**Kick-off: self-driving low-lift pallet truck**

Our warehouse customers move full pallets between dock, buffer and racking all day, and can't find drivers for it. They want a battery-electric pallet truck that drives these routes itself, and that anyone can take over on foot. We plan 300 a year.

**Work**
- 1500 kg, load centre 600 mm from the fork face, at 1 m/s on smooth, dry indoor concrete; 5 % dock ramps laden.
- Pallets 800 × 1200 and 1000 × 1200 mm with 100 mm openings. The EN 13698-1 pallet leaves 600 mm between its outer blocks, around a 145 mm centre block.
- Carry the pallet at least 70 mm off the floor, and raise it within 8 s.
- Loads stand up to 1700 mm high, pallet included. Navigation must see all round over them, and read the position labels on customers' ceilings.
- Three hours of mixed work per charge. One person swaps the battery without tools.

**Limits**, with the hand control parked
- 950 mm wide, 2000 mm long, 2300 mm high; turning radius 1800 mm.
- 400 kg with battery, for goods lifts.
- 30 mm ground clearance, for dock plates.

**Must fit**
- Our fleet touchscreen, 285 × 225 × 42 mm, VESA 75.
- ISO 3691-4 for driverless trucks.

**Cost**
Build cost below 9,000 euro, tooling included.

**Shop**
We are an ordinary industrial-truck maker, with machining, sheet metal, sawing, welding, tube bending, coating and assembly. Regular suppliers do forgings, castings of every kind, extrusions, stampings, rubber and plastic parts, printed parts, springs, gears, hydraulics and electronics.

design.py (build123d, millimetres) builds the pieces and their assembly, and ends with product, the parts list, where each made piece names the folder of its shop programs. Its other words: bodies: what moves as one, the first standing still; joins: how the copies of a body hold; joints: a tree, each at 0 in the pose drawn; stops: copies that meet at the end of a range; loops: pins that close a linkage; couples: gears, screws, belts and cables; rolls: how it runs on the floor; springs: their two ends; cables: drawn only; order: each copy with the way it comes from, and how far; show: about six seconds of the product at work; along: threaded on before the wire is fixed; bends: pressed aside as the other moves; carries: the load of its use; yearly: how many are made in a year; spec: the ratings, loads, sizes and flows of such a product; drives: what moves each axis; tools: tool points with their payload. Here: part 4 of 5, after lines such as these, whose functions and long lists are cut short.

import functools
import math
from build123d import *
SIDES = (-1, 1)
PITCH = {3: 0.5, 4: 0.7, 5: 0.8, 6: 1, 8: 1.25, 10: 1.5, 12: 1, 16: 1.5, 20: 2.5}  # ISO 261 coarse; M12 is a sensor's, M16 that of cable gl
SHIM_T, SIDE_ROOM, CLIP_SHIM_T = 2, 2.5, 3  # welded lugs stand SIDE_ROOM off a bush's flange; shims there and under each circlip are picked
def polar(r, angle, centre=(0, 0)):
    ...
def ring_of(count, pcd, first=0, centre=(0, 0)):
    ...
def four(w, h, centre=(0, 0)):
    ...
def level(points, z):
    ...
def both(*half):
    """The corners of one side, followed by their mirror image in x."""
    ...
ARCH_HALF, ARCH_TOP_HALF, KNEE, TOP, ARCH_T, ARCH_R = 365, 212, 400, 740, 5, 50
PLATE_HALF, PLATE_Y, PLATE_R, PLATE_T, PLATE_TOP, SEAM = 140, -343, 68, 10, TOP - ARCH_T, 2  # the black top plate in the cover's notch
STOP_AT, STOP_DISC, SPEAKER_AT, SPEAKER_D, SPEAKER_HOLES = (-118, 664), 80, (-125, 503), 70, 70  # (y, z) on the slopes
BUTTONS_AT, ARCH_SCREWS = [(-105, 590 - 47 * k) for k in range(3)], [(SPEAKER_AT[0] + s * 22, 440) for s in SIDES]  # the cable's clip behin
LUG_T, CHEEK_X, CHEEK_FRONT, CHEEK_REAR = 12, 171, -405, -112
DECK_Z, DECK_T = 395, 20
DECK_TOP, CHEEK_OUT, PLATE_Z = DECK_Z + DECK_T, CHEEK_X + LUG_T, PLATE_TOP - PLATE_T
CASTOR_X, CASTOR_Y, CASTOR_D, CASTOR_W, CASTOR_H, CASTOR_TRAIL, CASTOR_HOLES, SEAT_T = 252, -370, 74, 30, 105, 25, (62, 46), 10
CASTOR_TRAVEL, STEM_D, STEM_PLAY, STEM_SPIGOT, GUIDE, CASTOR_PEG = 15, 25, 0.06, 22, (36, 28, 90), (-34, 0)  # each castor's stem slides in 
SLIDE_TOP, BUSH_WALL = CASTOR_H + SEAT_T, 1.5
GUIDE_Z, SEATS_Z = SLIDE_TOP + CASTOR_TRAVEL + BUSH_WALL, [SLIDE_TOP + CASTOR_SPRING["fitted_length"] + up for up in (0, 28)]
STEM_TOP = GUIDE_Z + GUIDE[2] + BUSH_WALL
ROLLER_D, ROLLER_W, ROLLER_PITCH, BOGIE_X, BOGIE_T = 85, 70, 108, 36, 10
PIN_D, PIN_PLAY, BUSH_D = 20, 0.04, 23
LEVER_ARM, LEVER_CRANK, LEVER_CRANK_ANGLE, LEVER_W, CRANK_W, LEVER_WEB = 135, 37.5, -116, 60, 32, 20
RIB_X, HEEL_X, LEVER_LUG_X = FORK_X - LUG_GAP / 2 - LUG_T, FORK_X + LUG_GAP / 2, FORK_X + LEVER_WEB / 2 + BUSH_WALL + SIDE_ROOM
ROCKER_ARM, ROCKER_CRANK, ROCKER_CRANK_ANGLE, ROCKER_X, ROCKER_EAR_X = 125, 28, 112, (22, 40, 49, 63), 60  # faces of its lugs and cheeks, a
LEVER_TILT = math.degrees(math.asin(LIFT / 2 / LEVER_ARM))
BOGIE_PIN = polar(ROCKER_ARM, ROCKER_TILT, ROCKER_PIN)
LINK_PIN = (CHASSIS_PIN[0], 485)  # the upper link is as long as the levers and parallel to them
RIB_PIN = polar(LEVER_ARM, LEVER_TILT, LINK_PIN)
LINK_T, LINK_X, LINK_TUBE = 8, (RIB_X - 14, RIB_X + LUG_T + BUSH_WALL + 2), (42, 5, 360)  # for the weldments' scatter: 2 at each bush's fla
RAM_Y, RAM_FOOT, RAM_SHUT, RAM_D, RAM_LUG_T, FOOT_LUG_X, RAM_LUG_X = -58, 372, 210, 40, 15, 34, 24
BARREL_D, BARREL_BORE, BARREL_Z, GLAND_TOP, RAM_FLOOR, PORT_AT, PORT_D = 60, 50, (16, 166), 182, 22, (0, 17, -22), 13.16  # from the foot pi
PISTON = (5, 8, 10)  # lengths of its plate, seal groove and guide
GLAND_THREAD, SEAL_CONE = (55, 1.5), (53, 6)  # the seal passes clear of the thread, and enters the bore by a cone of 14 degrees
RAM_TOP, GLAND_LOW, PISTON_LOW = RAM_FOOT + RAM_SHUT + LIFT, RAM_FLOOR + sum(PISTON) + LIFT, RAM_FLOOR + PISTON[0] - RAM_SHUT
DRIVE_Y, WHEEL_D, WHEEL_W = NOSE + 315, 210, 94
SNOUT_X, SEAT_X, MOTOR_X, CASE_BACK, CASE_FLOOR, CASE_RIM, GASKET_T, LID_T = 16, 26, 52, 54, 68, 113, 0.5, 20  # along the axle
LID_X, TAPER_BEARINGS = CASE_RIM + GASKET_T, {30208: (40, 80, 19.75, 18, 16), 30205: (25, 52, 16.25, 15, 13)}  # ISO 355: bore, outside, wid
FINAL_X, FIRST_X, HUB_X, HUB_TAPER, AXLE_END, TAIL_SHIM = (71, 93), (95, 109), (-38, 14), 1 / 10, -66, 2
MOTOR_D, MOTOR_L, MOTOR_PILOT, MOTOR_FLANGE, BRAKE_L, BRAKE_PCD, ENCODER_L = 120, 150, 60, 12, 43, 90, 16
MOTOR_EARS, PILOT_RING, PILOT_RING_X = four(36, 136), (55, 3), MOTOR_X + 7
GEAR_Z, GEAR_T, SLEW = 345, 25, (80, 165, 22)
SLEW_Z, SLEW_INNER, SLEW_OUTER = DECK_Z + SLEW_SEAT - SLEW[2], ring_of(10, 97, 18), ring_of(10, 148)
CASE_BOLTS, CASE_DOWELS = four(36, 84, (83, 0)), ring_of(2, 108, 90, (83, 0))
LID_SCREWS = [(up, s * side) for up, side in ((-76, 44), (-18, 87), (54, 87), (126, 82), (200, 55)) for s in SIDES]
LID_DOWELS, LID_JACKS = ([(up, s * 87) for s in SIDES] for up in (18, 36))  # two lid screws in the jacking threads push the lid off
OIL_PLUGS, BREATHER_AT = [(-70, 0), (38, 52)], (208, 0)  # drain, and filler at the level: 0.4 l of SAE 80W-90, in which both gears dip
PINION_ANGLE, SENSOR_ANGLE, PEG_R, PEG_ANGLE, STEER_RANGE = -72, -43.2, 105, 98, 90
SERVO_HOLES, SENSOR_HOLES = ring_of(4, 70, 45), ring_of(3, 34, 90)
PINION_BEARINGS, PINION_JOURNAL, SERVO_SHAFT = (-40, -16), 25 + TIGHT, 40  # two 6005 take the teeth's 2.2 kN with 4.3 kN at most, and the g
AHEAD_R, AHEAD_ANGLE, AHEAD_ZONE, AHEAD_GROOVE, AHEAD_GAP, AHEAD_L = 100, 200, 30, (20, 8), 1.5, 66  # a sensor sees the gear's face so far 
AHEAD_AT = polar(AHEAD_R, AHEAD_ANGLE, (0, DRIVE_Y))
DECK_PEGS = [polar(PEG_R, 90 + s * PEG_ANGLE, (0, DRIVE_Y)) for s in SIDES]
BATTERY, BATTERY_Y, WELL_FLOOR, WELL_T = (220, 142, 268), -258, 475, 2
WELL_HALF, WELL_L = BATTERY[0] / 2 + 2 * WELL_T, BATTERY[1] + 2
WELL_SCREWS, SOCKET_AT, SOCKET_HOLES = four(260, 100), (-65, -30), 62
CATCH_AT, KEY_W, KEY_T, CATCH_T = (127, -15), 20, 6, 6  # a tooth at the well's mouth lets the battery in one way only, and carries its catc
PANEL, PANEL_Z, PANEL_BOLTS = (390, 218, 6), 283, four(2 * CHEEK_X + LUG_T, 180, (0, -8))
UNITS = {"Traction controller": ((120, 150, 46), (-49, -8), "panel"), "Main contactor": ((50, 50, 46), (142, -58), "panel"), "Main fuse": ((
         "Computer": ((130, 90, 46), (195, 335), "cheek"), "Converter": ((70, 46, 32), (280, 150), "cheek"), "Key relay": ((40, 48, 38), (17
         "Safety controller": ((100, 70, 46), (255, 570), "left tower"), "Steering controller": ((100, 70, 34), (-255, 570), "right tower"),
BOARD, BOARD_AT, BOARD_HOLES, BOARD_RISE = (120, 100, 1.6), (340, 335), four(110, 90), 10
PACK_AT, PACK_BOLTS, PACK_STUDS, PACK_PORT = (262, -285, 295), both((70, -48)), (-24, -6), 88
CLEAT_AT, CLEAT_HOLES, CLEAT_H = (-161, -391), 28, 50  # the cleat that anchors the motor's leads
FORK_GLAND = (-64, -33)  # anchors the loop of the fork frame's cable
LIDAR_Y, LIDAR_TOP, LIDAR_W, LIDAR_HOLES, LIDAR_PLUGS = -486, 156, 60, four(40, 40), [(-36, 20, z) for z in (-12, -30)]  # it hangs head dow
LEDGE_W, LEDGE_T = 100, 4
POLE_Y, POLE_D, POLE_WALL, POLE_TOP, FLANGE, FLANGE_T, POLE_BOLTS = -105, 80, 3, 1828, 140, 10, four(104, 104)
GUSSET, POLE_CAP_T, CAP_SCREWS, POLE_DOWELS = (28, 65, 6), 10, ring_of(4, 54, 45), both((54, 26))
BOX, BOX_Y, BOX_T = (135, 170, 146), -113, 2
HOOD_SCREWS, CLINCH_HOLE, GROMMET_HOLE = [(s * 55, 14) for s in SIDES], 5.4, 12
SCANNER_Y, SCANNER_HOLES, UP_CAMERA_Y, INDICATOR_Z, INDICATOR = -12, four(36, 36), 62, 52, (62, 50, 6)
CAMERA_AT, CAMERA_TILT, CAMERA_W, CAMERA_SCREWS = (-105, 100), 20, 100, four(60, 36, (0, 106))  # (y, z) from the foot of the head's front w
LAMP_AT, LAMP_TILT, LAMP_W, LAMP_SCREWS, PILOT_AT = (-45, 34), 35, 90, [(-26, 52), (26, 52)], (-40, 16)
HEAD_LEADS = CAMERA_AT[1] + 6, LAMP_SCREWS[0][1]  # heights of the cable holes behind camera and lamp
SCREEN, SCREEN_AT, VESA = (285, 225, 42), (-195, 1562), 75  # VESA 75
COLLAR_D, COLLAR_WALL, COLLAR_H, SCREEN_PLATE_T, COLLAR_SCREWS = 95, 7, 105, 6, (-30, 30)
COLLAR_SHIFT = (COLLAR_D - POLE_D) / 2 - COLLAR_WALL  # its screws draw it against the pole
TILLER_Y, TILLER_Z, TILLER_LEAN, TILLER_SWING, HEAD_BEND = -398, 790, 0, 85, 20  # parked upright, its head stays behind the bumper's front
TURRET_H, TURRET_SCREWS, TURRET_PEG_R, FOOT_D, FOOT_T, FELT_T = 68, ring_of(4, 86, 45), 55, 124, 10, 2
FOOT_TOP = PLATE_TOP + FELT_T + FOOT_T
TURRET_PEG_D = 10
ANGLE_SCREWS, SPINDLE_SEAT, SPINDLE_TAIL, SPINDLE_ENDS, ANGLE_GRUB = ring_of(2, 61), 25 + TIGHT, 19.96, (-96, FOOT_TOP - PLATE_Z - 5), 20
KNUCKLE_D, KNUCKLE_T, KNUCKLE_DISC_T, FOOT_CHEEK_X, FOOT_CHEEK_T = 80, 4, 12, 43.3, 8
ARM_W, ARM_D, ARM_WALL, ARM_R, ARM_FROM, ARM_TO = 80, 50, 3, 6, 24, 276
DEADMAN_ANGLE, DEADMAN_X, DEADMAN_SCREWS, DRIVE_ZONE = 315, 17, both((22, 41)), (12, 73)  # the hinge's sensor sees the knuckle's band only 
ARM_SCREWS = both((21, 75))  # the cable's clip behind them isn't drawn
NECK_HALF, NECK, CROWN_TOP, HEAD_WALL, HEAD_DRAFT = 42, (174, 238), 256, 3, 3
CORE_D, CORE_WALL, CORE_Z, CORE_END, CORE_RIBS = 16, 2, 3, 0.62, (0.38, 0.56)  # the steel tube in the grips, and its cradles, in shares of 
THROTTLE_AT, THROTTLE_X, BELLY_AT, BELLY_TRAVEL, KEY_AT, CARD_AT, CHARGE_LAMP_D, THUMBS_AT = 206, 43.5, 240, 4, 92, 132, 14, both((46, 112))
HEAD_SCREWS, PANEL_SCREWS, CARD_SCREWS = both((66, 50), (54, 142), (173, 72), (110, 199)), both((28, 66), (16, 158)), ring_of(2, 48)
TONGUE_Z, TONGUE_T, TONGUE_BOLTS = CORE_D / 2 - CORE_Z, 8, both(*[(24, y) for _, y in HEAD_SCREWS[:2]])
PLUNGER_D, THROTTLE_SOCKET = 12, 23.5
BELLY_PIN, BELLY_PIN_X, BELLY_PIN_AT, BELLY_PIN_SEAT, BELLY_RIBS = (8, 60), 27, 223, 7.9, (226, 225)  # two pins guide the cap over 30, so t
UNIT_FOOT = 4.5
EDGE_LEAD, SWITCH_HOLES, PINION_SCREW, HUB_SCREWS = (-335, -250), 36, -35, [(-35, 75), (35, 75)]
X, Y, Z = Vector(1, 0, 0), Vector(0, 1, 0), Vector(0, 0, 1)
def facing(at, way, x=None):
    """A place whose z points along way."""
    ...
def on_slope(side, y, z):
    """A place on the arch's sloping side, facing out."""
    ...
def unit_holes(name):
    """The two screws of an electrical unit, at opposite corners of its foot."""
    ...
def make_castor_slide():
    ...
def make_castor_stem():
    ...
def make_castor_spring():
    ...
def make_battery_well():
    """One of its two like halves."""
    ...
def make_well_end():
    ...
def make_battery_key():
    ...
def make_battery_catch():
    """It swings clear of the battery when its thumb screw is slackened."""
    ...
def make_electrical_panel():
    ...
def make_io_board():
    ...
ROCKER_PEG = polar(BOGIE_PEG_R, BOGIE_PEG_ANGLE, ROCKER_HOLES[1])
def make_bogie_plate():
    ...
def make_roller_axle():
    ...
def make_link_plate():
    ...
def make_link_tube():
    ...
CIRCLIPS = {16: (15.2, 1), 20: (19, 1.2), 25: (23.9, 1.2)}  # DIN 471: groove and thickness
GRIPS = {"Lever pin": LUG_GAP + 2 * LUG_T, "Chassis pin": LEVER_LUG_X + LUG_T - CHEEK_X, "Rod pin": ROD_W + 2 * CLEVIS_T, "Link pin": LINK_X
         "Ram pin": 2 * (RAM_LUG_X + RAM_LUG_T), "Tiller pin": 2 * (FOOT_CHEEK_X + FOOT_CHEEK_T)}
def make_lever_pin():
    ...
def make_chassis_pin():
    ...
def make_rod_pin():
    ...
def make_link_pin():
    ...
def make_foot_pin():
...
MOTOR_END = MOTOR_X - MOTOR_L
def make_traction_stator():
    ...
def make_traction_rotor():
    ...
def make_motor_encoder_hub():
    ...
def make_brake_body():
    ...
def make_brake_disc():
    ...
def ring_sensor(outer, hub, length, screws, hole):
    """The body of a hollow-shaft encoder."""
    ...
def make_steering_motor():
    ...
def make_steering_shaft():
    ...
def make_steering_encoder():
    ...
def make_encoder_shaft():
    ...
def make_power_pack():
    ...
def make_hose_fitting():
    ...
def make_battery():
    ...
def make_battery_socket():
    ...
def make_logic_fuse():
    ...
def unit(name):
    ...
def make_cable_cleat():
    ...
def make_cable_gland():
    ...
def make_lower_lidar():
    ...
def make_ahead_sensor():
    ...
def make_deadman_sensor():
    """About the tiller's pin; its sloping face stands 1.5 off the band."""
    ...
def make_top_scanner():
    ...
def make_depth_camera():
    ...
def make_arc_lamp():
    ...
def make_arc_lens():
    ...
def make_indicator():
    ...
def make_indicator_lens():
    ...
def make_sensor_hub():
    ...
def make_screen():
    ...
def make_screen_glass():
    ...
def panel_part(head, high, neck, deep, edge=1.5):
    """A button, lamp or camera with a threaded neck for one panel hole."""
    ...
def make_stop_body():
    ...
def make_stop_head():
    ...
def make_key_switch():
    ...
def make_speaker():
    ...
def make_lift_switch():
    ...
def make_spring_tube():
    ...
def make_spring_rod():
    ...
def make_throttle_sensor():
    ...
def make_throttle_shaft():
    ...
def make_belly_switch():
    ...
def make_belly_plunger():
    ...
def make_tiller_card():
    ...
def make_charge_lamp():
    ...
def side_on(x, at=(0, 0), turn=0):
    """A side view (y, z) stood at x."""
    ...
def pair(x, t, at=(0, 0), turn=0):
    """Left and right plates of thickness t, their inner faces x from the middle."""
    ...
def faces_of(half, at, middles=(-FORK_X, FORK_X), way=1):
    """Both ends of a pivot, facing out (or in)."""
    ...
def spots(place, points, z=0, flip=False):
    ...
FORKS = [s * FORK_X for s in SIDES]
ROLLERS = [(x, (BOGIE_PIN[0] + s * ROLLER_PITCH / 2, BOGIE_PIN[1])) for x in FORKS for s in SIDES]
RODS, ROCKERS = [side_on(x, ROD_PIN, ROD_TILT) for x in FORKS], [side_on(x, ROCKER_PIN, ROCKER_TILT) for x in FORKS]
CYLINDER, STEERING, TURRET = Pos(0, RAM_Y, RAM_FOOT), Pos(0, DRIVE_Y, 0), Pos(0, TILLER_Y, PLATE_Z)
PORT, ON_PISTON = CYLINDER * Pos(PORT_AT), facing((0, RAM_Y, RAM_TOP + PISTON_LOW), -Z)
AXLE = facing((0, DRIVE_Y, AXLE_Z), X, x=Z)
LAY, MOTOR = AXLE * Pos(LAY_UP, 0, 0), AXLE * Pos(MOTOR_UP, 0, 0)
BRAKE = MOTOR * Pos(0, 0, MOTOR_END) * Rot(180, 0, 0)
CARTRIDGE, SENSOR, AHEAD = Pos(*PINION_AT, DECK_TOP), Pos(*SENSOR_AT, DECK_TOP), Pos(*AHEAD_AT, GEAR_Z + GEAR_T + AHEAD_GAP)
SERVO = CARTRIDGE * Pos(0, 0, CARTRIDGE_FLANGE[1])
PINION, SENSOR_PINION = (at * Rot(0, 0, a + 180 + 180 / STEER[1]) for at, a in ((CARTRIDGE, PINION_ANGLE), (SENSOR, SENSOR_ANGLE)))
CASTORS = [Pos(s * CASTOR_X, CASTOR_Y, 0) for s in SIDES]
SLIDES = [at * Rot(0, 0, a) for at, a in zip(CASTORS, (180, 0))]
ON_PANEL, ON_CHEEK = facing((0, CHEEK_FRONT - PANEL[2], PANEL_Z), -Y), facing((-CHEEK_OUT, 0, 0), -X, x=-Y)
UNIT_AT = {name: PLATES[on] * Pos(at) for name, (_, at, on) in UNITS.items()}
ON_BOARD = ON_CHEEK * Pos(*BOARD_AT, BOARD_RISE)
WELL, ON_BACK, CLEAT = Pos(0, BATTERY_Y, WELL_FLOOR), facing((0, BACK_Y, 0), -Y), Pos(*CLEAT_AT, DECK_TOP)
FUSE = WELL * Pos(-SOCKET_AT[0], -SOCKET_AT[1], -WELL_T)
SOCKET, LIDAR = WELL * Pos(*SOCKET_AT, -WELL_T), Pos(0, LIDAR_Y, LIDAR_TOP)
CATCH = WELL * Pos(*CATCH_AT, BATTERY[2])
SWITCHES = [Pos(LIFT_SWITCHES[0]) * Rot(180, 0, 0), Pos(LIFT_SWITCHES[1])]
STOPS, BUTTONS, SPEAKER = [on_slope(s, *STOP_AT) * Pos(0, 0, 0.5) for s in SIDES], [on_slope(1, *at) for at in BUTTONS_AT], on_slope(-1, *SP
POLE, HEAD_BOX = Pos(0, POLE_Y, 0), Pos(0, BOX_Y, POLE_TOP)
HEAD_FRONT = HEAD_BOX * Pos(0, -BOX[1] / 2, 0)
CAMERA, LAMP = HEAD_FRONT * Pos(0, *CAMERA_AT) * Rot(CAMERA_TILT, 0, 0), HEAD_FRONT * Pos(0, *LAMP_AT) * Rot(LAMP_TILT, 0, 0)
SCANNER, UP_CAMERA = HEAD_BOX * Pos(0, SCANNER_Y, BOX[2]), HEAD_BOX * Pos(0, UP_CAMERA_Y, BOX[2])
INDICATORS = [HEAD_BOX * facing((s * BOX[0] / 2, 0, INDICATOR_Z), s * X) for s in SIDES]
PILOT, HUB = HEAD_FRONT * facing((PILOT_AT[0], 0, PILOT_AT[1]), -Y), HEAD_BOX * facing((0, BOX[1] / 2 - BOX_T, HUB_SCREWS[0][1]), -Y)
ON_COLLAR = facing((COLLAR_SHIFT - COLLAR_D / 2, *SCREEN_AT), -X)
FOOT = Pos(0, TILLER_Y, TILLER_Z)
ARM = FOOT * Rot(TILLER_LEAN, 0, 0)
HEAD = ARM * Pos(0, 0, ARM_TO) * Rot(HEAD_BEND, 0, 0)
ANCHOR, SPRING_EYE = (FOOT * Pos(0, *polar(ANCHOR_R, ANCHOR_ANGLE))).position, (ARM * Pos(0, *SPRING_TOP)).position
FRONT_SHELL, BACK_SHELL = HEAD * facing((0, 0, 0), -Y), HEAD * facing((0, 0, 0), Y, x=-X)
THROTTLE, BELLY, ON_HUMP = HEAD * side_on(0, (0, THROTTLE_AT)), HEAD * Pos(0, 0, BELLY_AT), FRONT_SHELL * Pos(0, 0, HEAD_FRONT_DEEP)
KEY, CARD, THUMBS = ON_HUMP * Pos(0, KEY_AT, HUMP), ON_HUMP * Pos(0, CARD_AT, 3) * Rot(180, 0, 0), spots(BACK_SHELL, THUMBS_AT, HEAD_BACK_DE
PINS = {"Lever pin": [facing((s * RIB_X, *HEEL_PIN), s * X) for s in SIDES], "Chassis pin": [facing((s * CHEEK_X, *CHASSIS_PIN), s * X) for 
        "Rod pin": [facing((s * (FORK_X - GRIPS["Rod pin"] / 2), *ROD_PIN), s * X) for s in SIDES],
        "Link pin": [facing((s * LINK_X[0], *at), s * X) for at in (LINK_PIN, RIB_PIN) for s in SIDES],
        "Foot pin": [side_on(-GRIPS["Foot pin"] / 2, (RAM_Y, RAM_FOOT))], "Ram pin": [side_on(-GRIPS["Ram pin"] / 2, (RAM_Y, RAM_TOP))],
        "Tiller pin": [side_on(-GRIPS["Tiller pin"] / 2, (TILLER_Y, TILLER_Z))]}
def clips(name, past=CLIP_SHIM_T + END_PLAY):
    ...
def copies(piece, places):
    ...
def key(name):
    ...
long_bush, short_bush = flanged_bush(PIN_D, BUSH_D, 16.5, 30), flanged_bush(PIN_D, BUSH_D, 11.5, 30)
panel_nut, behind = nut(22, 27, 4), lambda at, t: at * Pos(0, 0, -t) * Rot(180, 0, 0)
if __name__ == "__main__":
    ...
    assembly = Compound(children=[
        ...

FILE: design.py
        *copies(spring_pin(8, 22), [at * facing((*ROCKER_PEG, s * ROCKER_EAR_X), -s * Z) for at in ROCKERS for s in SIDES]),  # Bogie peg
        *copies(make_bogie_plate(), [Pos(x, 0, 0) * at for x in FORKS for at in pair(BOGIE_X, BOGIE_T, BOGIE_PIN)]),  # Bogie plate
        *copies(short_bush, faces_of(BOGIE_X + BOGIE_T, BOGIE_PIN)),  # Bogie bush
        *copies(make_roller_axle(), [side_on(*at) for at in ROLLERS]),  # Roller axle
        *copies(make_roller_core(), [side_on(*at) for at in ROLLERS]),  # Roller core
        *copies(tyre(ROLLER_D, 60, ROLLER_W, 4), [side_on(*at) for at in ROLLERS]),  # Roller tyre
        *copies(inner_ring(6204), [f for x, at in ROLLERS for f in faces_of(ROLLER_W / 2, at, [x], -1)]),  # Roller bearing inner
        *copies(outer_ring(6204), [f for x, at in ROLLERS for f in faces_of(ROLLER_W / 2, at, [x], -1)]),  # Roller bearing outer
        *copies(washer(28, 20.1, 1), [f for x, at in ROLLERS for f in faces_of(ROLLER_W / 2, at, [x])]),  # Roller shim
        *copies(make_link_plate(), [at for x in LINK_X for at in pair(x, LINK_T, LINK_PIN, LEVER_TILT)]),  # Link plate
        side_on(-LINK_TUBE[2] / 2, polar(LEVER_ARM / 2, LEVER_TILT, LINK_PIN)) * make_link_tube(),  # Link tube-1
        *copies(short_bush, [f for at in (LINK_PIN, RIB_PIN) for f in faces_of(RIB_X + LUG_T, at, [0])]),  # Link bush
        *copies(washer(28, 20.1, 1.5), [f for at in (LINK_PIN, RIB_PIN) for f in faces_of(RIB_X + LUG_T + BUSH_WALL, at, [0])]),  # Link shim
        *copies(long_bush, faces_of(FOOT_LUG_X, (RAM_Y, RAM_FOOT), [0], -1) + faces_of(RAM_LUG_X, (RAM_Y, RAM_TOP), [0], -1)),  # Cylinder bush
        *copies(make_lever_pin(), PINS["Lever pin"]),  # Lever pin
        *copies(make_chassis_pin(), PINS["Chassis pin"]),  # Chassis pin
        *copies(make_rod_pin(), PINS["Rod pin"]),  # Rod pin
        *copies(make_link_pin(), PINS["Link pin"]),  # Link pin
        *copies(make_foot_pin(), PINS["Foot pin"]),  # Foot pin
        *copies(make_ram_pin(), PINS["Ram pin"]),  # Ram pin
        *copies(circlip(PIN_D), [at for name in list(PINS)[:-1] for at in clips(name)]),  # Circlip
        *copies(washer(28, 20.1, CLIP_SHIM_T), [at for name in list(PINS)[:-1] for at in clips(name, 0)]),  # Clip shim
        CYLINDER * make_cylinder_base(),  # Cylinder base-1
        CYLINDER * make_cylinder_tube(),  # Cylinder tube-1
        PORT * make_hose_fitting(),  # Hose fitting-1
        CYLINDER * make_gland(),  # Gland-1
        CYLINDER * Pos(0, 0, GLAND_TOP - 4) * washer(RAM_D + 8, RAM_D - 1, 4),  # Wiper-1
        Pos(0, RAM_Y, RAM_TOP) * make_piston_rod(),  # Piston rod-1
        ON_PISTON * Pos(0, 0, -PISTON[1]) * make_piston_seal(),  # Piston seal-1
        ON_PISTON * make_piston_plate(),  # Piston plate-1
        ON_PISTON * Pos(0, 0, PISTON[0]) * button_screw(6, 16),  # Piston screw-1
        Pos(PACK_AT) * make_power_pack(),  # Power pack-1
        *copies(cap_screw(8, 20), [side_on(CHEEK_OUT + 8, (PACK_AT[1] + y, PACK_AT[2] + z)) for y, z in PACK_BOLTS]),  # Pack bolt

        AXLE * make_gear_case(),  # Gear case-1
        AXLE * Pos(0, 0, CASE_RIM) * make_lid_gasket(),  # Lid gasket-1
        AXLE * Pos(0, 0, LID_X) * make_gear_lid(),  # Gear lid-1
        *copies(make_oil_plug(), spots(AXLE, OIL_PLUGS, LID_X + LID_T)),  # Oil plug
        AXLE * Pos(*BREATHER_AT, LID_X + LID_T) * make_breather(),  # Breather-1
        *copies(cap_screw(6, 30), spots(AXLE, LID_SCREWS, LID_X + LID_T)),  # Lid screw
        *copies(dowel(6, 30), spots(AXLE, LID_DOWELS, CASE_RIM - 12)),  # Lid dowel
        AXLE * make_wheel_axle(),  # Wheel axle-1
        AXLE * key("Wheel key"),  # Wheel key-1
        AXLE * key("Final key"),  # Final key-1
        AXLE * make_final_gear(),  # Final gear-1
        AXLE * Pos(0, 0, SNOUT_X + 1) * washer(62, 40, 7),  # Axle seal-1
        AXLE * Pos(0, 0, SEAT_X) * bearing_cone(30208),  # Wheel bearing inner-1
        AXLE * Pos(0, 0, SEAT_X) * bearing_cup(30208),  # Wheel bearing outer-1
        AXLE * Pos(0, 0, CASE_RIM - TAIL_SHIM) * washer(35, 25.1, TAIL_SHIM),  # Tail shim-1
        behind(AXLE, -TAIL_X) * bearing_cone(30205),  # Tail bearing inner-1
        behind(AXLE, -TAIL_X) * bearing_cup(30205),  # Tail bearing outer-1
        AXLE * make_wheel_hub(),  # Drive wheel hub-1
        AXLE * tyre(WHEEL_D, 170, WHEEL_W, 8),  # Drive tyre-1
        behind(AXLE, -HUB_X[0]) * washer(60, 21, 4),  # Wheel washer-1
        behind(AXLE, 4 - HUB_X[0]) * nut(20, 30, 20),  # Wheel nut-1
        LAY * make_layshaft(),  # Layshaft-1
        LAY * key("Lay key"),  # Lay key-1
        LAY * make_first_gear(),  # First gear-1
        *copies(inner_ring(6202), [LAY * Pos(0, 0, x) for x in (CASE_FLOOR - 11, CASE_RIM)]),  # Lay bearing inner
        *copies(outer_ring(6202), [LAY * Pos(0, 0, x) for x in (CASE_FLOOR - 11, CASE_RIM)]),  # Lay bearing outer
        MOTOR * make_motor_pinion(),  # Motor pinion-1
        MOTOR * make_traction_stator(),  # Traction stator-1
        MOTOR * make_traction_rotor(),  # Traction rotor-1
        MOTOR * Pos(0, 0, PILOT_RING_X) * make_pilot_ring(),  # Pilot ring-1
        *copies(cap_screw(6, 25), spots(AXLE, MOTOR_SCREWS, MOTOR_X - MOTOR_FLANGE, True)),  # Motor screw
        MOTOR * key("Brake key"),  # Brake key-1
        BRAKE * make_brake_body(),  # Brake body-1
        BRAKE * make_brake_disc(),  # Brake disc-1
        *copies(cap_screw(5, 50), spots(BRAKE, ring_of(3, BRAKE_PCD), BRAKE_L)),  # Brake screw
        BRAKE * Pos(0, 0, BRAKE_L) * ring_sensor(50, 24, ENCODER_L, ring_of(2, 40), 3.4),  # Motor encoder-1
        BRAKE * Pos(0, 0, BRAKE_L + 3) * make_motor_encoder_hub(),  # Motor encoder hub-1
        *copies(cap_screw(3, 20), spots(BRAKE, ring_of(2, 40), BRAKE_L + ENCODER_L)),  # Motor encoder screw
        STEERING * Pos(0, 0, GEAR_Z) * make_steering_gear(),  # Steering gear-1
        *copies(cap_screw(10, 30), spots(STEERING, CASE_BOLTS, GEAR_Z + GEAR_T - 11)),  # Case bolt
        *copies(dowel(10, 24), spots(STEERING, CASE_DOWELS, GEAR_Z - 12)),  # Case dowel
        *copies(spring_pin(12, 36), [STEERING * Pos(0, PEG_R, DECK_Z - 40), *[Pos(*at, DECK_Z - 20) for at in DECK_PEGS]]),  # Stop peg
        STEERING * Pos(0, 0, SLEW_Z) * slew_ring(123.9, SLEW[0], SLEW_INNER, SLEW[2] - 5.4),  # Steering bearing inner-1
        STEERING * Pos(0, 0, SLEW_Z) * slew_ring(SLEW[1], 124, SLEW_OUTER, 0),  # Steering bearing outer-1
        *copies(cap_screw(5, 30), spots(STEERING, SLEW_INNER, SLEW_Z + SLEW[2] - 5.4)),  # Inner ring screw
        *copies(cap_screw(5, 30), spots(STEERING, SLEW_OUTER, SLEW_Z + 5.4, True)),  # Outer ring screw
        CARTRIDGE * make_pinion_housing(),  # Pinion housing-1
        *copies(inner_ring(6005), [CARTRIDGE * Pos(0, 0, z) for z in PINION_BEARINGS]),  # Pinion bearing inner
        *copies(outer_ring(6005), [CARTRIDGE * Pos(0, 0, z) for z in PINION_BEARINGS]),  # Pinion bearing outer
        PINION * Pos(0, 0, PINION_BEARINGS[1] + BEARINGS[6005][2]) * circlip(25),  # Pinion circlip-1
        SERVO * make_steering_motor(),  # Steering motor-1
        PINION * make_steering_shaft(),  # Steering motor shaft-1
        *copies(cap_screw(5, 35), spots(CARTRIDGE, SERVO_HOLES, -DECK_T, True)),  # Servo screw
        PINION * key("Pinion key"),  # Pinion key-1
        PINION * make_steering_pinion(),  # Steering pinion-1
        SENSOR * make_steering_encoder(),  # Steering encoder-1
        SENSOR_PINION * make_encoder_shaft(),  # Steering encoder shaft-1
        *copies(cap_screw(3, 25), spots(SENSOR, SENSOR_HOLES, -DECK_T, True)),  # Steering encoder screw
        SENSOR_PINION * make_sensor_pinion(),  # Sensor pinion-1
        SENSOR_PINION * facing((-12.5, 0, PINION_SCREW), -X) * set_screw(5, 8),  # Pinion screw-1
        AHEAD * make_ahead_sensor(),  # Ahead sensor-1
        Pos(*AHEAD_AT, DECK_TOP) * nut(12, 15, 3),  # Sensor nut-2
        *copies(make_castor_plate(), CASTORS),  # Castor plate
        *copies(make_castor_fork(), CASTORS),  # Castor fork
        *copies(tyre(CASTOR_D, 10.1, CASTOR_W, 4), [at * side_on(0, (CASTOR_TRAIL, CASTOR_D / 2)) for at in CASTORS]),  # Castor wheel

        *copies(cap_screw(8, 20), [f for at in CASTORS for f in spots(at, four(*CASTOR_HOLES), SLIDE_TOP)]),  # Castor bolt
        *copies(make_castor_slide(), [at * Pos(0, 0, CASTOR_H) for at in SLIDES]),  # Castor slide
        *copies(make_castor_stem(), CASTORS),  # Castor stem
        *copies(spring_pin(8, 90), [at * Pos(*CASTOR_PEG, CASTOR_H) for at in SLIDES]),  # Castor peg
        *copies(make_castor_spring(), [at * Pos(0, 0, SLIDE_TOP) for at in CASTORS]),  # Castor spring
        *copies(flanged_bush(STEM_D, GUIDE[1], 21.5, 35), [f for at in CASTORS for f in (behind(at, -GUIDE_Z), at * Pos(0, 0, GUIDE_Z + GUIDE[2]))]),  # Castor bush
        *copies(washer(40, 10.5, 4), [at * Pos(0, 0, STEM_TOP) for at in CASTORS]),  # Stem washer
        *copies(cap_screw(10, 20), [at * Pos(0, 0, STEM_TOP + 4) for at in CASTORS]),  # Stem screw

        ON_PANEL * Pos(0, 0, -PANEL[2]) * make_electrical_panel(),  # Electrical panel-1
        *copies(cap_screw(6, 16), spots(ON_PANEL, PANEL_BOLTS)),  # Panel bolt
        UNIT_AT["Traction controller"] * unit("Traction controller"),  # Traction controller-1
        UNIT_AT["Steering controller"] * unit("Steering controller"),  # Steering controller-1
        UNIT_AT["Main contactor"] * unit("Main contactor"),  # Main contactor-1
        UNIT_AT["Main fuse"] * unit("Main fuse"),  # Main fuse-1
        UNIT_AT["Computer"] * unit("Computer"),  # Computer-1
        UNIT_AT["Converter"] * unit("Converter"),  # Converter-1
        UNIT_AT["Safety controller"] * unit("Safety controller"),  # Safety controller-1
        UNIT_AT["Key relay"] * unit("Key relay"),  # Key relay-1
        UNIT_AT["Steering fuse"] * unit("Steering fuse"),  # Steering fuse-1
        UNIT_AT["Fork junction"] * unit("Fork junction"),  # Fork junction-1
        *copies(cap_screw(4, 10), [f for name in UNITS for f in spots(UNIT_AT[name], unit_holes(name), UNIT_FOOT)]),  # Unit screw
        *copies(make_standoff(), spots(ON_BOARD, BOARD_HOLES, -BOARD_RISE)),  # Standoff
        ON_BOARD * make_io_board(),  # IO board-1
        *copies(cap_screw(3, 6), spots(ON_BOARD, BOARD_HOLES, BOARD[2])),  # Board screw
        *copies(make_battery_well(), [WELL, WELL * Rot(0, 0, 180)]),  # Battery well
        *copies(button_screw(5, 12), spots(WELL, WELL_SCREWS, PLATE_TOP + WELL_T - WELL_FLOOR)),  # Well screw
        *copies(make_well_end(), [WELL * facing((0, y, 0), -Y) for y in (-WELL_L / 2, WELL_L / 2 + WELL_T)]),  # Well end
        SOCKET * make_battery_socket(),  # Battery socket-1
        FUSE * make_logic_fuse(),  # Logic fuse-1
        *copies(button_screw(4, 12), [f for at in (SOCKET, FUSE) for f in spots(at, ring_of(2, SOCKET_HOLES), WELL_T)]),  # Socket screw
        *copies(nut(4, 7, 3.2), [f for at in (SOCKET, FUSE) for f in spots(at, ring_of(2, SOCKET_HOLES), -4, True)]),  # Socket nut
        WELL * make_battery(),  # Battery-1
        CATCH * Pos(0, 0, -KEY_T) * make_battery_key(),  # Battery key-1
        CATCH * make_battery_catch(),  # Battery catch-1
        CATCH * Pos(0, 0, CATCH_T) * make_thumb_screw(),  # Catch screw-1
        CLEAT * make_cable_cleat(),  # Cable cleat-1
        *copies(cap_screw(5, 60), spots(CLEAT, ring_of(2, CLEAT_HOLES), CLEAT_H)),  # Cleat screw
        LIDAR * make_lower_lidar(),  # Lower lidar-1
        *copies(button_screw(5, 12), spots(LIDAR, LIDAR_HOLES, LEDGE_T)),  # Lidar screw
        *copies(make_lift_switch(), SWITCHES),  # Lift switch
        *copies(cap_screw(4, 10), [f for at in SWITCHES for f in spots(at, ring_of(2, SWITCH_HOLES), 4)]),  # Switch screw
        *copies(washer(STOP_DISC, 22.3, 0.5), [behind(at, 0) for at in STOPS]),  # Stop disc
        *copies(make_stop_body(), STOPS),  # Stop button body
        *copies(make_stop_head(), STOPS),  # Stop button head
        BUTTONS[0] * panel_part(30, 12, 22, 40),  # Mode button-1
        *copies(panel_part(30, 12, 22, 40), BUTTONS[1:]),  # Push button
        *copies(panel_nut, [behind(at, ARCH_T + 0.5) for at in STOPS] + [behind(at, ARCH_T) for at in BUTTONS]),  # Button nut
        SPEAKER * Pos(0, 0, -ARCH_T) * make_speaker(),  # Sounder-1
        *copies(button_screw(4, 12), spots(SPEAKER, four(SPEAKER_HOLES, SPEAKER_HOLES))),  # Sounder screw
        *copies(button_screw(4, 8), [on_slope(-1, *at) for at in ARCH_SCREWS]),  # Arch screw

        POLE * Pos(0, 0, TOP) * make_pole_flange(),  # Pole flange-1
        POLE * Pos(0, 0, TOP + FLANGE_T) * make_pole(),  # Pole-1
        *copies(make_pole_gusset(), [POLE * Rot(0, 0, 90 * k) * facing((POLE_D / 2, GUSSET[2] / 2, TOP + FLANGE_T), -Y) for k in range(4)]),  # Pole gusset
        POLE * Pos(0, 0, POLE_TOP - POLE_CAP_T) * make_pole_cap(),  # Pole cap-1
        *copies(make_cable_gland(), [POLE * Pos(0, 0, POLE_TOP), facing((*FORK_GLAND, DECK_Z), -Z)]),  # Cable gland
        *copies(cap_screw(10, 25), spots(POLE, POLE_BOLTS, TOP + FLANGE_T)),  # Pole bolt
        *copies(dowel(8, 14), spots(POLE, POLE_DOWELS, TOP - 4)),  # Pole dowel
        POLE * Pos(COLLAR_SHIFT, 0, SCREEN_AT[1] - COLLAR_H / 2) * make_screen_collar(),  # Screen collar-1
        ON_COLLAR * make_screen_plate(),  # Screen plate-1
        *copies(set_screw(6, 10, 2.25), [POLE * facing((POLE_D / 2 + 8.25, 0, SCREEN_AT[1] + z), X) for z in COLLAR_SCREWS]),  # Collar screw
        ON_COLLAR * Pos(0, 0, SCREEN_PLATE_T) * Rot(0, 0, 180) * make_screen(),  # Screen-1
        ON_COLLAR * Pos(0, 0, SCREEN_PLATE_T) * Rot(0, 0, 180) * make_screen_glass(),  # Screen glass-1
        *copies(button_screw(4, 12), spots(ON_COLLAR, four(VESA, VESA), 0, True)),  # Screen screw
        HEAD_BOX * make_head_tray(),  # Head tray-1
        *copies(button_screw(6, 10), spots(POLE, CAP_SCREWS, POLE_TOP + BOX_T)),  # Tray screw
        *copies(clinch_nut(), [HEAD_BOX * f for at in HOOD_SCREWS for f in faces_of(BOX[0] / 2 - 2 * BOX_T, at, [0], -1)]),  # Clinch nut
        *copies(clinch_nut(), [HEAD_FRONT * facing((x, BOX_T, z), Y) for x, z in CAMERA_SCREWS + LAMP_SCREWS]),  # Clinch nut
        HEAD_BOX * make_head_hood(),  # Head hood-1
        *copies(button_screw(4, 8), [HEAD_BOX * f for at in HOOD_SCREWS for f in faces_of(BOX[0] / 2, at, [0])]),  # Hood screw
        HEAD_FRONT * make_camera_bracket(),  # Camera bracket-1
        HEAD_FRONT * make_lamp_bracket(),  # Lamp bracket-1
        *copies(button_screw(4, 8), [HEAD_FRONT * facing((x, -BOX_T, z), -Y) for x, z in CAMERA_SCREWS + LAMP_SCREWS]),  # Bracket screw
        CAMERA * make_depth_camera(),  # Depth camera-1
        LAMP * make_arc_lamp(),  # Arc lamp-1
        LAMP * make_arc_lens(),  # Arc lamp lens-1
        *copies(button_screw(5, 10), [HEAD_FRONT * f for w, at in ((CAMERA_W, CAMERA_AT), (LAMP_W, LAMP_AT)) for f in faces_of(w / 2 + BOX_T, at, [0])]),  # Aiming screw
        SCANNER * make_top_scanner(),  # Top scanner-1
        *copies(button_screw(4, 8), spots(SCANNER, SCANNER_HOLES, -BOX_T, True)),  # Scanner screw
        UP_CAMERA * panel_part(34, 8, 22, 24),  # Ceiling camera-1
        *copies(make_indicator(), INDICATORS),  # Indicator
        *copies(make_indicator_lens(), INDICATORS),  # Indicator lens
        *copies(panel_nut, [behind(at, BOX_T) for at in (*INDICATORS, UP_CAMERA)]),  # Head nut
        PILOT * panel_part(20, 10, 12, 24, 5),  # Pilot lamp-1
        *copies(make_grommet(), [HEAD_FRONT * facing((0, BOX_T, z), -Y) for z in HEAD_LEADS] + [POLE * facing((-POLE_D / 2, 0, SCREEN_AT[1]), X)]),  # Grommet
        behind(PILOT, BOX_T) * nut(12, 15, 3),  # Pilot nut-1
        HUB * make_sensor_hub(),  # Sensor hub-1
        *copies(button_screw(4, 8), spots(HUB, [(x, 0) for x, _ in HUB_SCREWS], -BOX_T, True)),  # Hub screw

        TURRET * make_turret_housing(),  # Turret housing-1
        *copies(cap_screw(6, 16), spots(TURRET, TURRET_SCREWS, -8, True)),  # Turret screw
        *copies(inner_ring(6205), [TURRET * Pos(0, 0, z) for z in (4 - TURRET_H, -15)]),  # Turret bearing inner
        *copies(outer_ring(6205), [TURRET * Pos(0, 0, z) for z in (4 - TURRET_H, -15)]),  # Turret bearing outer
        TURRET * Pos(0, 0, 19 - TURRET_H) * make_turret_spacer(),  # Turret spacer-1
        TURRET * make_turret_spindle(),  # Turret spindle-1
        behind(TURRET, TURRET_H - 4) * circlip(25),  # Turret circlip-1
        TURRET * Pos(0, 0, PLATE_T) * washer(76, 50, FELT_T + 1),  # Friction ring-1
        behind(TURRET, TURRET_H) * ring_sensor(70, 30, 18, ANGLE_SCREWS, 4.5),  # Tiller sensor-1
        behind(TURRET, TURRET_H + 3) * make_tiller_sensor_hub(),  # Tiller sensor hub-1
        behind(TURRET, TURRET_H + 3) * facing((0, SPINDLE_TAIL / 2 + 5, ANGLE_GRUB), Y) * set_screw(4, 5),  # Spindle screw-1
        *copies(cap_screw(4, 25), spots(TURRET, ANGLE_SCREWS, -TURRET_H - 18, True)),  # Tiller sensor screw
        TURRET * Pos(0, 0, PLATE_T + FELT_T) * make_tiller_foot(),  # Tiller foot-1
        TURRET * Pos(0, -TURRET_PEG_R, 2) * spring_pin(TURRET_PEG_D, 20),  # Turret peg-1
        *copies(make_foot_cheek(), pair(FOOT_CHEEK_X, FOOT_CHEEK_T, (TILLER_Y, TILLER_Z))),  # Foot cheek
        FOOT * make_deadman_sensor(),  # Deadman sensor-1
        *copies(cap_screw(4, 25), spots(FOOT, DEADMAN_SCREWS, FOOT_TOP - TILLER_Z + 18)),  # Deadman screw
        *copies(make_tiller_pin(), PINS["Tiller pin"]),  # Tiller pin
        *copies(circlip(16), clips("Tiller pin")),  # Tiller circlip
        *copies(washer(22, 16.1, CLIP_SHIM_T), clips("Tiller pin", 0)),  # Tiller clip shim
        facing(ANCHOR + GRIPS["Tiller pin"] / 2 * X, -X) * make_anchor_pin(),  # Anchor pin-1
        *copies(washer(11, 8.2, 22), [facing(ANCHOR + s * 5.5 * X, s * X) for s in SIDES]),  # Anchor spacer
        *copies(make_knuckle_disc(), [ARM * at for at in pair(ARM_W / 2 - KNUCKLE_DISC_T, KNUCKLE_DISC_T)]),  # Knuckle disc
        ARM * side_on(0) * make_knuckle_band(),  # Knuckle band-1
        ARM * side_on(0) * make_knuckle_plug(),  # Knuckle plug-1
        ARM * side_on(0) * make_knuckle_liner(),  # Knuckle liner-1
        *copies(flanged_bush(16, 18, 12, 24), [ARM * f for f in faces_of(ARM_W / 2, (0, 0), [0])]),  # Tiller bush
        *copies(washer(22, 16.1, SHIM_T), [ARM * f for f in faces_of(ARM_W / 2 + 1, (0, 0), [0])]),  # Tiller shim
        ARM * make_tiller_arm(),  # Tiller arm-1
        *copies(button_screw(5, 6), [ARM * facing((x, -ARM_D / 2, z), -Y) for x, z in ARM_SCREWS]),  # Arm screw
        facing(SPRING_EYE, SPRING_EYE - ANCHOR) * make_spring_tube(),  # Gas spring tube-1
        facing(ANCHOR, SPRING_EYE - ANCHOR) * make_spring_rod(),  # Gas spring rod-1
        facing(SPRING_EYE + ARM_W / 2 * X, -X) * make_arm_pin(),  # Arm pin-1
        *copies(washer(11, 8.2, 31), [facing(SPRING_EYE + s * 5.5 * X, s * X) for s in SIDES]),  # Arm spacer
        BACK_SHELL * Pos(0, 0, TONGUE_Z) * make_handle_tongue(),  # Handle tongue-1
        FRONT_SHELL * Pos(0, 0, CORE_Z) * make_grip_core(),  # Grip core-1
        BACK_SHELL * make_handle_back(),  # Handle back-1
        FRONT_SHELL * make_handle_front(),  # Handle front-1
        *copies(tapping_screw(4.2, 13), spots(BACK_SHELL, HEAD_SCREWS, HEAD_WALL)),  # Handle screw
        *copies(button_screw(6, 12), spots(BACK_SHELL, TONGUE_BOLTS, TONGUE_Z + TONGUE_T + 4)),  # Tongue bolt
        ON_HUMP * make_tiller_panel(),  # Tiller panel-1
        *copies(tapping_screw(3.5, 13), spots(ON_HUMP, PANEL_SCREWS, HEAD_WALL)),  # Tiller panel screw
        KEY * make_key_switch(),  # Key switch-1
        behind(KEY, 3) * panel_nut,  # Key nut-1
        CARD * make_tiller_card(),  # Tiller card-1
        CARD * make_charge_lamp(),  # Charge lamp-1
        *copies(tapping_screw(3.5, 13), spots(CARD, CARD_SCREWS, 3)),  # Card screw
        THROTTLE * make_throttle_sensor(),  # Throttle sensor-1
        THROTTLE * make_throttle_shaft(),  # Throttle shaft-1
        *copies(make_throttle(), [HEAD * facing((s * THROTTLE_X, 0, THROTTLE_AT), s * X, x=Y) for s in SIDES]),  # Throttle
        *copies(button_screw(4, 10), [HEAD * f for f in faces_of(THROTTLE_X + THROTTLE_SOCKET + HEAD_WALL, (0, THROTTLE_AT), [0])]),  # Throttle screw
        BELLY * make_belly_switch(),  # Belly switch-1
        BELLY * make_belly_plunger(),  # Belly plunger-1
        HEAD * make_belly_button(),  # Belly button-1
        *copies(dowel(*BELLY_PIN), spots(HEAD, both((BELLY_PIN_X, 0)), BELLY_PIN_AT)),  # Belly pin
        *copies(panel_part(22, 6, 16, 22), THUMBS),  # Thumb switch
        *copies(nut(16, 19, 3), [behind(at, HEAD_WALL) for at in THUMBS]),  # Thumb nut
    ])


# ---------------------------------------------------------------- what the pieces are
BLACK, RED, YELLOW = "#2b2c2f paint", "#d92f18 plastic", "#d8b21c plastic"
S235, S355, DC01, C45, CASE_STEEL = "mild steel S235", "structural steel S355", "steel DC01", "steel C45", "case-hardening steel 16MnCr5"
MADE = [(S355, BLACK, "Cheek, Lever lug, Deck, Cylinder lug, Link lug, Bulkhead, Fork stiffener, Rib, Heel lug, Ram lug, Push rod, Rod eye, Clevis plate, Bogie plate, Link plate, Link tube, Cylinder base, Cylinder tube, Turret spindle"),
        (S355, BLACK, "Deck beam, Top plate, Tower brace, Turret gusset, Back panel, Pole, Screen plate, Head tray, Camera bracket, Lamp bracket, Tiller foot, Handle tongue, Grip core, Castor guide, Clevis block, Rod block"),
        (S355, "zinc steel", "Castor slide, Castor stem"), ("spring steel", "blackened steel", "Castor spring"), ("card", "grey card", "Lid gasket"), (S235, BLACK, "Lidar bracket, Battery key, Battery catch, Fork conduit"),
        ("alloy steel 42CrMo4", "blackened steel", "Adjusting screw"), ("PA12", "#242527 plastic", "Knuckle plug, Knuckle liner"),
        (S235, BLACK, "Base plate, Castor seat, Tower, Arch, Rear frame, Side post, Front post, Bumper rail, Fork, Pole flange, Pole gusset, Pole cap, Screen collar, Foot cheek, Knuckle disc, Knuckle band, Tiller arm"),
        (DC01, BLACK, "Skirt, Battery well, Well end, Head hood"),
        ("cast steel", BLACK, "Fork tip, Lift lever, Rocker"), ("cast iron", BLACK, "Gear case"), ("cast iron", "blackened steel", "Gland"),
        ("alloy steel 42CrMo4", "ground steel", "Lever pin, Chassis pin, Rod pin, Link pin, Foot pin, Ram pin, Tiller pin, Anchor pin, Arm pin, Rocker shaft, Crank pin, Bogie pin, Wheel axle"),
        (C45, "blackened steel", "Roller axle, Steering gear, Steering pinion, Pinion housing"), (C45, "chrome", "Piston rod"), (S235, "steel", "Piston plate"), (CASE_STEEL, "ground steel", "Final gear, First gear, Layshaft, Motor pinion"),
        ("aluminium 6061-T6", "aluminium", "Gear lid, Turret housing, Turret spacer"), ("aluminium 5052-H32", "aluminium", "Electrical panel, Data plate"), ("brass C360", "brass", "Sensor pinion"),
        ("ABS", RED, "Cover"), ("PA6-GF30", "#242527 plastic", "Handle front, Handle back"), ("ABS", "#4a4d52 plastic", "Tiller panel"), ("ABS", RED, "Belly button, Throttle"), ("FR4", "green", "IO board")]
# Set screws, the gland, and the screws of piston, drive unit, steering, castors, pole and turret go in with thread locker
STANDARD = {"ISO7380 M6x10": "Skirt screw, Tray screw, Back panel screw", "ISO7380 M6x16": "Cover top screw, Piston screw", "ISO7380 M6x12": "Cover screw, Tongue bolt",
            "ISO7380 M4x10": "Throttle screw", "ISO7380 M5x12": "Well screw, Lidar screw", "ISO7380 M5x10": "Aiming screw", "ISO7380 M4x12": "Sounder screw, Screen screw, Socket screw",
            "ISO7380 M4x8": "Hood screw, Bracket screw, Scanner screw, Hub screw", "ISO4762 M10x30": "Case bolt", "ISO4762 M10x25": "Pole bolt", "ISO4762 M8x20": "Pack bolt, Castor bolt", "ISO4762 M6x30": "Lid screw",
            "ISO4762 M6x25": "Motor screw", "ISO4762 M6x16": "Panel bolt, Turret screw", "ISO4762 M5x50": "Brake screw", "ISO4762 M5x30": "Inner ring screw, Outer ring screw", "ISO4762 M5x35": "Servo screw", "ISO4762 M10x20": "Stem screw",
            "ISO4762 M4x25": "Tiller sensor screw, Deadman screw", "ISO4762 M4x10": "Unit screw, Switch screw, Tip sensor screw", "ISO4032 M4": "Socket nut", "ISO4762 M3x25": "Steering encoder screw",
            "ISO4762 M3x20": "Motor encoder screw", "ISO4762 M3x6": "Board screw", "ISO4026 M4x5": "Spindle screw", "ISO4026 M5x8": "Pinion screw", "ISO4026 M5x16": "Shaft screw", "TAPPING 4.2x13": "Handle screw", "TAPPING 3.5x13": "Tiller panel screw, Card screw",
            "ISO2338 6x30": "Lid dowel", "ISO2338 10x24": "Case dowel", "ISO2338 8x14": "Pole dowel", "ORING 55x3": "Pilot ring", "RIVET 3x6": "Plate rivet", "ISO4762 M5x60": "Cleat screw", "CLINCH M4": "Clinch nut", "GLAND M16": "Cable gland",
            "ISO4035 M20": "Clevis nut", "ISO4035 M20x1.5": "Rod nut", "ISO2338 8x60": "Belly pin", "BEARING 6005": "Pinion bearing inner, Pinion bearing outer",
            "BEARING 6204": "Roller bearing inner, Roller bearing outer", "BEARING 6202": "Lay bearing inner, Lay bearing outer", "BEARING 6205": "Turret bearing inner, Turret bearing outer"}


def threads(d, depth, mouths, way=Z, pitch=None, male=False):
    return [{"male": male, "d": d, "pitch": pitch or PITCH[d], "from": list(Vector(p)), "to": list(Vector(p) + way * depth)} for p in mouths]


def bought(name, finish, grams, material="steel", screws=(), **more):
    return {"bought": name, "finish": finish, "material": material, "grams": grams, **({"threads": screws} if screws else {}), **more}


neck = lambda d, pitch=1.5: threads(d, 14, [(0, 0, 0)], -Z, pitch, True)
ring_nut = lambda d, pitch, high: bought(f"panel nut M{d} x {pitch}", "zinc steel", round(d * d * high / 250, 1), screws=threads(d, high, [(0, 0, 0)], Z, pitch))
bush = lambda sizes, flange, grams: bought(f"flanged composite bush {sizes}, flange {flange}", "tin-plated steel", grams, "mild steel strip with sintered bronze and PTFE lining")
DARK = "#1e1f22 plastic"
TRACTION, BRAKE_UNIT = "three-phase traction motor 24 V 900 W, 4 N m at 2150 rpm, 10 N m peak, 2400 rpm at most, eared flange, oil-sealed hollow shaft end", "spring-applied brake 8 N m, 24 V, bore 14, 103 x 43, with latching hand release"
SERVO_UNIT, ABSOLUTE = "servo motor 24 V 200 W with planetary gearbox 50:1, 60 rpm, 28 N m", "multi-turn absolute encoder 42 mm, 24 V 1 W"
ROLLER, WHEEL, CASTOR = "load roller 85 x 70, polyurethane on steel", "drive wheel 210 x 94, polyurethane on iron, taper bore 40, 1:10", "swivel castor 74 x 30 polyurethane, 150 kg, tapped plate 80 x 64, fork trimmed to end 30 above the floor"
E_STOP, GAS_SPRING, RING = "mushroom emergency stop for thick panels, 22 mm hole, twist release, 2 NC", "gas spring with eyes 8/18, stroke 60, length 205, 750 N", "bolted crossed roller bearing 80 x 165 x 22, counterbored from both sides, static 50.9 kN"
THROTTLE_UNIT, BELLY_UNIT = "Hall throttle sensor 5 V with through shaft and centring spring", "plunger switch with return spring and barbed brass tip, 5 mm stroke, 1 NO + 1 NC"
KIT_ENCODER, TILLER_CARD = "hollow-shaft safety encoder PL d, bore 14 with a flat, separate sine-cosine and incremental outputs", "potted CAN tiller card with charge lamp 24 V 1 W"
ARC_LAMP, SIDE_LAMP, DISPLAY = "red arc warning LED lamp 24 V 6 W", "LED indicator 62 x 50, 24 V 1 W", "touchscreen 10.4 inch 24 V 12 W, VESA 75"
BOUGHT = {
    **{name: bush("20 x 23 x 16.5", 30, 16) for name in ("Lever bush", "Rod bush", "Rocker bush", "Cylinder bush")},
    **{name: bush("20 x 23 x 11.5", 30, 12) for name in ("Bogie bush", "Link bush")}, "Chassis bush": bush("20 x 23 x 21.5", 30, 20), "Castor bush": bush("25 x 28 x 21.5", 35, 25), "Tiller bush": bush("16 x 18 x 12", 24, 6),
    **{name: bought(f"shaft circlip DIN 471 {d} x {CIRCLIPS[d][1]}", "blackened steel", 1.5, "spring steel", flexible=True) for name, d in (("Circlip", 20), ("Turret circlip", 25), ("Pinion circlip", 25), ("Tiller circlip", 16))},
    **{name: bought(f"parallel key DIN 6885 A {w} x {h} x {long}", "steel", round(w * h * long * 0.0073)) for name, (w, h, long, *_) in KEYS.items()},
    **{name: bought(f"slotted spring pin ISO 8752 {size}, heavy duty", "blackened steel", grams, "spring steel")
       for name, size, grams in (("Spring pin", "5 x 30", 3), ("Bogie peg", "8 x 22", 5.5), ("Castor peg", "8 x 90", 22), ("Turret peg", "10 x 20", 8), ("Stop peg", "12 x 36", 21))},
    "Roller shim": bought("shim ring DIN 988 20 x 28 x 1", "steel", 2), "Stem washer": bought("heavy washer 10.5 x 40 x 4", "zinc steel", 37),
    "Tail shim": bought("shim ring DIN 988 25 x 35 x 2", "steel", 7),  # picked in steps of 0.05 for an end play of 0 to 0.05
    "Link shim": bought("shim ring DIN 988 20 x 28 x 1.5", "steel", 3.5),  # picked for 0.5 of play
    **{name + " shim": bought("shim ring DIN 988 20 x 28 x 2", "steel", 4.7) for name in ("Lever", "Chassis", "Rocker", "Foot")}, "Tiller shim": bought("shim ring DIN 988 16 x 22 x 2", "steel", 2.8),  # picked from 0.5 to 4, for 0.3 to 0.5 a side
    "Clip shim": bought("shim rings DIN 988 20 x 28, a stack of 3 mm", "steel", 7), "Tiller clip shim": bought("shim rings DIN 988 16 x 22, a stack of 3 mm", "steel", 4.2),  # picked from 0 to 5, so that the circlip just seats
    "Roller core": bought(ROLLER, "steel", 750), "Roller tyre": bought(ROLLER, YELLOW, 240, "polyurethane"),
    "Drive wheel hub": bought(WHEEL, BLACK, 5600, "cast iron"), "Drive tyre": bought(WHEEL, YELLOW, 1300, "polyurethane"),
    "Wheel washer": bought("large washer ISO 7093 20, 21 x 60 x 4", "zinc steel", 78), "Wheel nut": bought("lock nut ISO 10512 M20 x 1.5", "zinc steel", 65, screws=threads(20, 20, [(0, 0, 0)], Z, 1.5)),
    # With 7.3 kN on the wheel they carry 11.5 and 4.2 kN: over 20,000 h laden
    **{f"{name} bearing {ring}": bought("taper roller bearing {}, {} x {} x {}".format(size, *TAPER_BEARINGS[size]), "ground steel", grams, "bearing steel 100Cr6")
       for name, size, weights in (("Wheel", 30208, (281, 139)), ("Tail", 30205, (100, 50))) for ring, grams in zip(("inner", "outer"), weights)},
    "Oil plug": bought("taper screw plug DIN906 M16x1.5, steel, hexagon socket 8", "blackened steel", 12.3, screws=threads(16, 10, [(0, 0, 0)], -Z, male=True)),
    "Breather": bought("gearbox breather plug M16 x 1.5 with splash baffle", "brass", 45, "brass", threads(16, 10, [(0, 0, 0)], -Z, male=True)),
    "Axle seal": bought("radial shaft seal 40 x 62 x 7", "black rubber", 27, "rubber NBR"), "Piston seal": bought("hydraulic piston or rod seal 40 x 50 x 7, symmetrical polyurethane u-cup, 400 bar", "blue", 4.75, "polyurethane 93 shore a"), "Wiper": bought("wiper seal 40 x 48 x 4", "black rubber", 3, "rubber NBR"),
    "Steering bearing inner": bought(RING, "ground steel", 1121), "Steering bearing outer": bought(RING, "ground steel", 1479),
    "Castor plate": bought(CASTOR, "zinc steel", 480, screws=threads(8, 10, level(four(*CASTOR_HOLES), CASTOR_H), -Z)), "Castor fork": bought(CASTOR, BLACK, 300), "Castor wheel": bought(CASTOR, YELLOW, 320, "polyurethane"),
    "Hose fitting": bought("banjo hose end DN6 with bonded seals, and G1/4 hollow bolt with hose-burst valve", "zinc steel", 150, screws=threads(PORT_D, 10, [(0, 0, 0)], Z, 1.337, True)),
    "Power pack": bought("hydraulic power pack 24 V 800 W, 2.1 l/min, 110 bar relief, check valve and lowering solenoid", "#77797d paint", 7500),
    "Traction stator": bought(TRACTION, BLACK, 5600, screws=threads(5, 12, level(ring_of(3, BRAKE_PCD), MOTOR_END))), "Traction rotor": bought(TRACTION, "steel", 2700),
    "Brake body": bought(BRAKE_UNIT, "zinc steel", 1356, screws=threads(3, 8, level(ring_of(2, 40), BRAKE_L), -Z)), "Brake disc": bought(BRAKE_UNIT, DARK, 144),
    "Motor encoder": bought(KIT_ENCODER, DARK, 50, "PA6"), "Motor encoder hub": bought(KIT_ENCODER, DARK, 4, "PA6"),

    "Steering motor": bought(SERVO_UNIT, "#3a3c40 paint", 2400, screws=threads(5, 14, SERVO_HOLES)), "Steering motor shaft": bought(SERVO_UNIT, "steel", 150),
    "Steering encoder": bought(ABSOLUTE, "aluminium", 130, "aluminium", threads(3, 8, SENSOR_HOLES)), "Steering encoder shaft": bought(ABSOLUTE, "steel", 45),
    "Traction controller": bought("AC traction and pump controller 24 V 150 A, isolated CAN, with brake output, precharge, emergency reverse input and safe torque off", DARK, 1400, "aluminium"), "Steering controller": bought("steering servo controller 24 V 30 A, isolated CAN, with safe torque off", DARK, 450, "aluminium"),
    "Main contactor": bought("main contactor 150 A with mirror contact, coil 24 V", "grey plastic", 380, "PBT"), "Main fuse": bought("fuse holder with 125 A fuse", DARK, 110, "PBT"), "Steering fuse": bought("fuse holder with 30 A fuse", DARK, 45, "PBT"),
    "Logic fuse": bought("two-way panel fuse holder with 10 A and 1 A blade fuses", DARK, 38, "PBT"), "Cable cleat": bought("rubber-lined cleat for five cables, 28 mm between screws", DARK, 32, "PA6"),
    "Computer": bought("navigation computer 24 V 25 W with radio and CAN", "#8a8d92 paint", 800, "aluminium"), "Converter": bought("isolated DC/DC converter 24 V to 24 V 120 W, fused", "aluminium", 220, "aluminium"),
    "Safety controller": bought("safety controller PL e 24 V 4 W, 24 inputs, sine-cosine speed monitor, 4 potential-free force-guided contacts, 4 switching outputs, CANopen Safety", YELLOW, 350, "PA6"), "Key relay": bought("power relay 30 A, coil 24 V", DARK, 70, "PBT"),
    "Fork junction": bought("passive sensor junction box, three M8 ports", DARK, 80, "PBT"), "Tip sensor": bought("time-of-flight safety sensor 24 V 1 W, field 150 mm", DARK, 30, "PBT"),
    "Pallet sensor": bought("diffuse photoelectric sensor M12, 24 V, 40 mm", "steel", 18, "brass", threads(12, 19, [(0, 0, 1)], male=True)), "Sensor nut": ring_nut(12, 1, 3),
    "Deadman sensor": bought("two-channel inductive safety sensor 24 V, on within 3.2 mm, off beyond 6 mm", DARK, 45, "PBT"), "Finger guard": bought("self-adhesive rubber lip profile, 11 foot, 16 lip", "black rubber", 100, "rubber EPDM"),
    "Ahead sensor": bought("flush inductive safety sensor M12, PL d, two OSSD outputs, 24 V, on within 3.2 mm, off beyond 6 mm", "steel", 32, "brass", threads(12, AHEAD_L - 11, [(0, 0, 0)], male=True)),
    "Arm screw": {"bought": "ISO7380 M5x6", "finish": "zinc steel"}, "Arch screw": {"bought": "ISO7380 M4x8", "finish": "zinc steel"},
    "Catch screw": bought("knurled thumb screw M6 x 12, with collar, head 24 x 15", "blackened steel", 28, screws=threads(6, 12, [(0, 0, 0)], -Z, male=True)),
    "Standoff": bought("hexagon standoff M3 x 10, male and female", "brass", 2, "brass", threads(3, 6, [(0, 0, 0)], -Z, male=True) + threads(3, 7, [(0, 0, BOARD_RISE)], -Z)),
    "Battery": bought("plug-in lithium battery 24 V 60 Ah with protection board and thermistor", DARK, 14000), "Battery socket": bought("two-pole battery socket 24 V 160 A, keyed", "grey plastic", 120, "PBT"),
    "Safety edge": bought("safety contact edge 30 x 30, self-adhesive, formed to its rail", "#3b3c3f rubber", 950, "rubber EPDM"), "Cover washer": bought("rubber washer 6 x 16 x 1.5", "black rubber", 0.3, "rubber EPDM"),
    "Lower lidar": bought("safety lidar PL d with two OSSD outputs and switched field sets, 24 V 4 W", DARK, 250, "aluminium", threads(5, 10, LIDAR_HOLES, -Z)), "Top scanner": bought("lidar scanner 360 degrees 24 V 5 W", "#2a2022 plastic", 260, "aluminium", threads(4, 8, SCANNER_HOLES)),
    "Lift switch": bought("inductive proximity sensor 24 V, 8 mm", YELLOW, 25, "PBT"),
    "Stop disc": bought("yellow legend disc 80 for a 22 mm stop button", "#f0cf4a plastic", 3, "PVC"), "Stop button body": bought(E_STOP, DARK, 42, "PA6", neck(22)), "Stop button head": bought(E_STOP, RED, 14, "PA6"),
    "Mode button": bought("latching push button 22 mm, 1 NO + 1 NC", "#c9ccd0 plastic", 48, "PA6", neck(22)),
    "Push button": bought("push button 22 mm, 1 NO", "#c9ccd0 plastic", 40, "PA6", neck(22)), **{name: ring_nut(22, 1.5, 4) for name in ("Button nut", "Head nut", "Key nut")}, "Pilot nut": ring_nut(12, 1, 3), "Thumb nut": ring_nut(16, 1, 3),
    "Sounder": bought("horn and voice sounder 24 V 5 W with brass inserts", "#3b3c3f plastic", 210, "ABS", threads(4, 8, four(SPEAKER_HOLES, SPEAKER_HOLES), -Z)),
    "Screen": bought(DISPLAY, DARK, 1900, "aluminium", threads(4, 8, four(VESA, VESA))), "Screen glass": bought(DISPLAY, "#39414f plastic", 150, "glass"),
    "Depth camera": bought("depth camera 24 V 4 W", DARK, 230, "aluminium", [t for s in SIDES for t in threads(5, 10, [(s * CAMERA_W / 2, 0, 0)], -s * X)]),
    "Arc lamp": bought(ARC_LAMP, DARK, 240, "aluminium", [t for s in SIDES for t in threads(5, 10, [(s * LAMP_W / 2, 0, 0)], -s * X)]), "Arc lamp lens": bought(ARC_LAMP, "#ff5a40 plastic", 15, "PC"),
    "Ceiling camera": bought("navigation camera M22, 5 V 2 W", DARK, 60, "aluminium", neck(22)), "Indicator": bought(SIDE_LAMP, DARK, 33, "PC", neck(22)), "Indicator lens": bought(SIDE_LAMP, "#dfe2e8 plastic", 12, "PC"),
    "Pilot lamp": bought("red LED pilot lamp M12, 24 V 0.3 W", "#ff3a20 plastic", 10, "PC", neck(12, 1)), "Sensor hub": bought("sensor hub with lamp outputs 24 V 2 W", "aluminium", 180, "aluminium", threads(4, 8, [(x, 0) for x, _ in HUB_SCREWS])),
    "Collar screw": bought("cone point set screw ISO 4027 M6 x 10", "blackened steel", 1.4, screws=threads(6, 7.7, [(0, 0, 0)], -Z, male=True)),
    "Grommet": bought("cable grommet for a 12 mm hole", "black rubber", 1, "rubber EPDM"), "Cable bush": bought("split push-in cable bush for a 12 mm hole, bore 10", DARK, 0.5, "PA6"),
    "Friction ring": bought("self-adhesive felt ring 50 x 76 x 3", "dark grey felt", 2, "felt"),
    "Tiller sensor": bought("hollow-shaft angle encoder 5 V, bore 20", DARK, 90, "PA6"), "Tiller sensor hub": bought("hollow-shaft angle encoder 5 V, bore 20", "steel", 70, screws=threads(4, 5, [(0, 15, ANGLE_GRUB)], -Y)),
    "Anchor spacer": bought("spacer sleeve 8.2 x 11 x 22", "white plastic", 1, "PA6"), "Arm spacer": bought("spacer sleeve 8.2 x 11 x 31", "white plastic", 1.5, "PA6"),
    "Gas spring tube": bought(GAS_SPRING, BLACK, 85), "Gas spring rod": bought(GAS_SPRING, "chrome", 55),
    "Key switch": bought("key switch 22 mm, 1 NO", DARK, 55, "PA6", neck(22)), "Thumb switch": bought("thumb rocker switch M16, two-way momentary", DARK, 12, "PA6", neck(16, 1)),
    "Tiller card": bought(TILLER_CARD, "green plastic", 35, "PA6"), "Charge lamp": bought(TILLER_CARD, "#3346b8 plastic", 3, "PC"),
    "Throttle sensor": bought(THROTTLE_UNIT, DARK, 60, "PA6"), "Throttle shaft": bought(THROTTLE_UNIT, "steel", 92, screws=[t for s in SIDES for t in threads(4, 10, [(0, 0, s * (THROTTLE_X + THROTTLE_SOCKET))], -s * Z)]),
    "Belly switch": bought(BELLY_UNIT, DARK, 15, "PA6"), "Belly plunger": bought(BELLY_UNIT, "brass", 28, "brass"),
}
PLANNED = {name: threads(GLAND_THREAD[0], 15 - relief, [(0, 0, BARREL_Z[1] - relief)], -Z, GLAND_THREAD[1], male) for name, relief, male in (("Cylinder tube", 0, False), ("Gland", 4, True))}
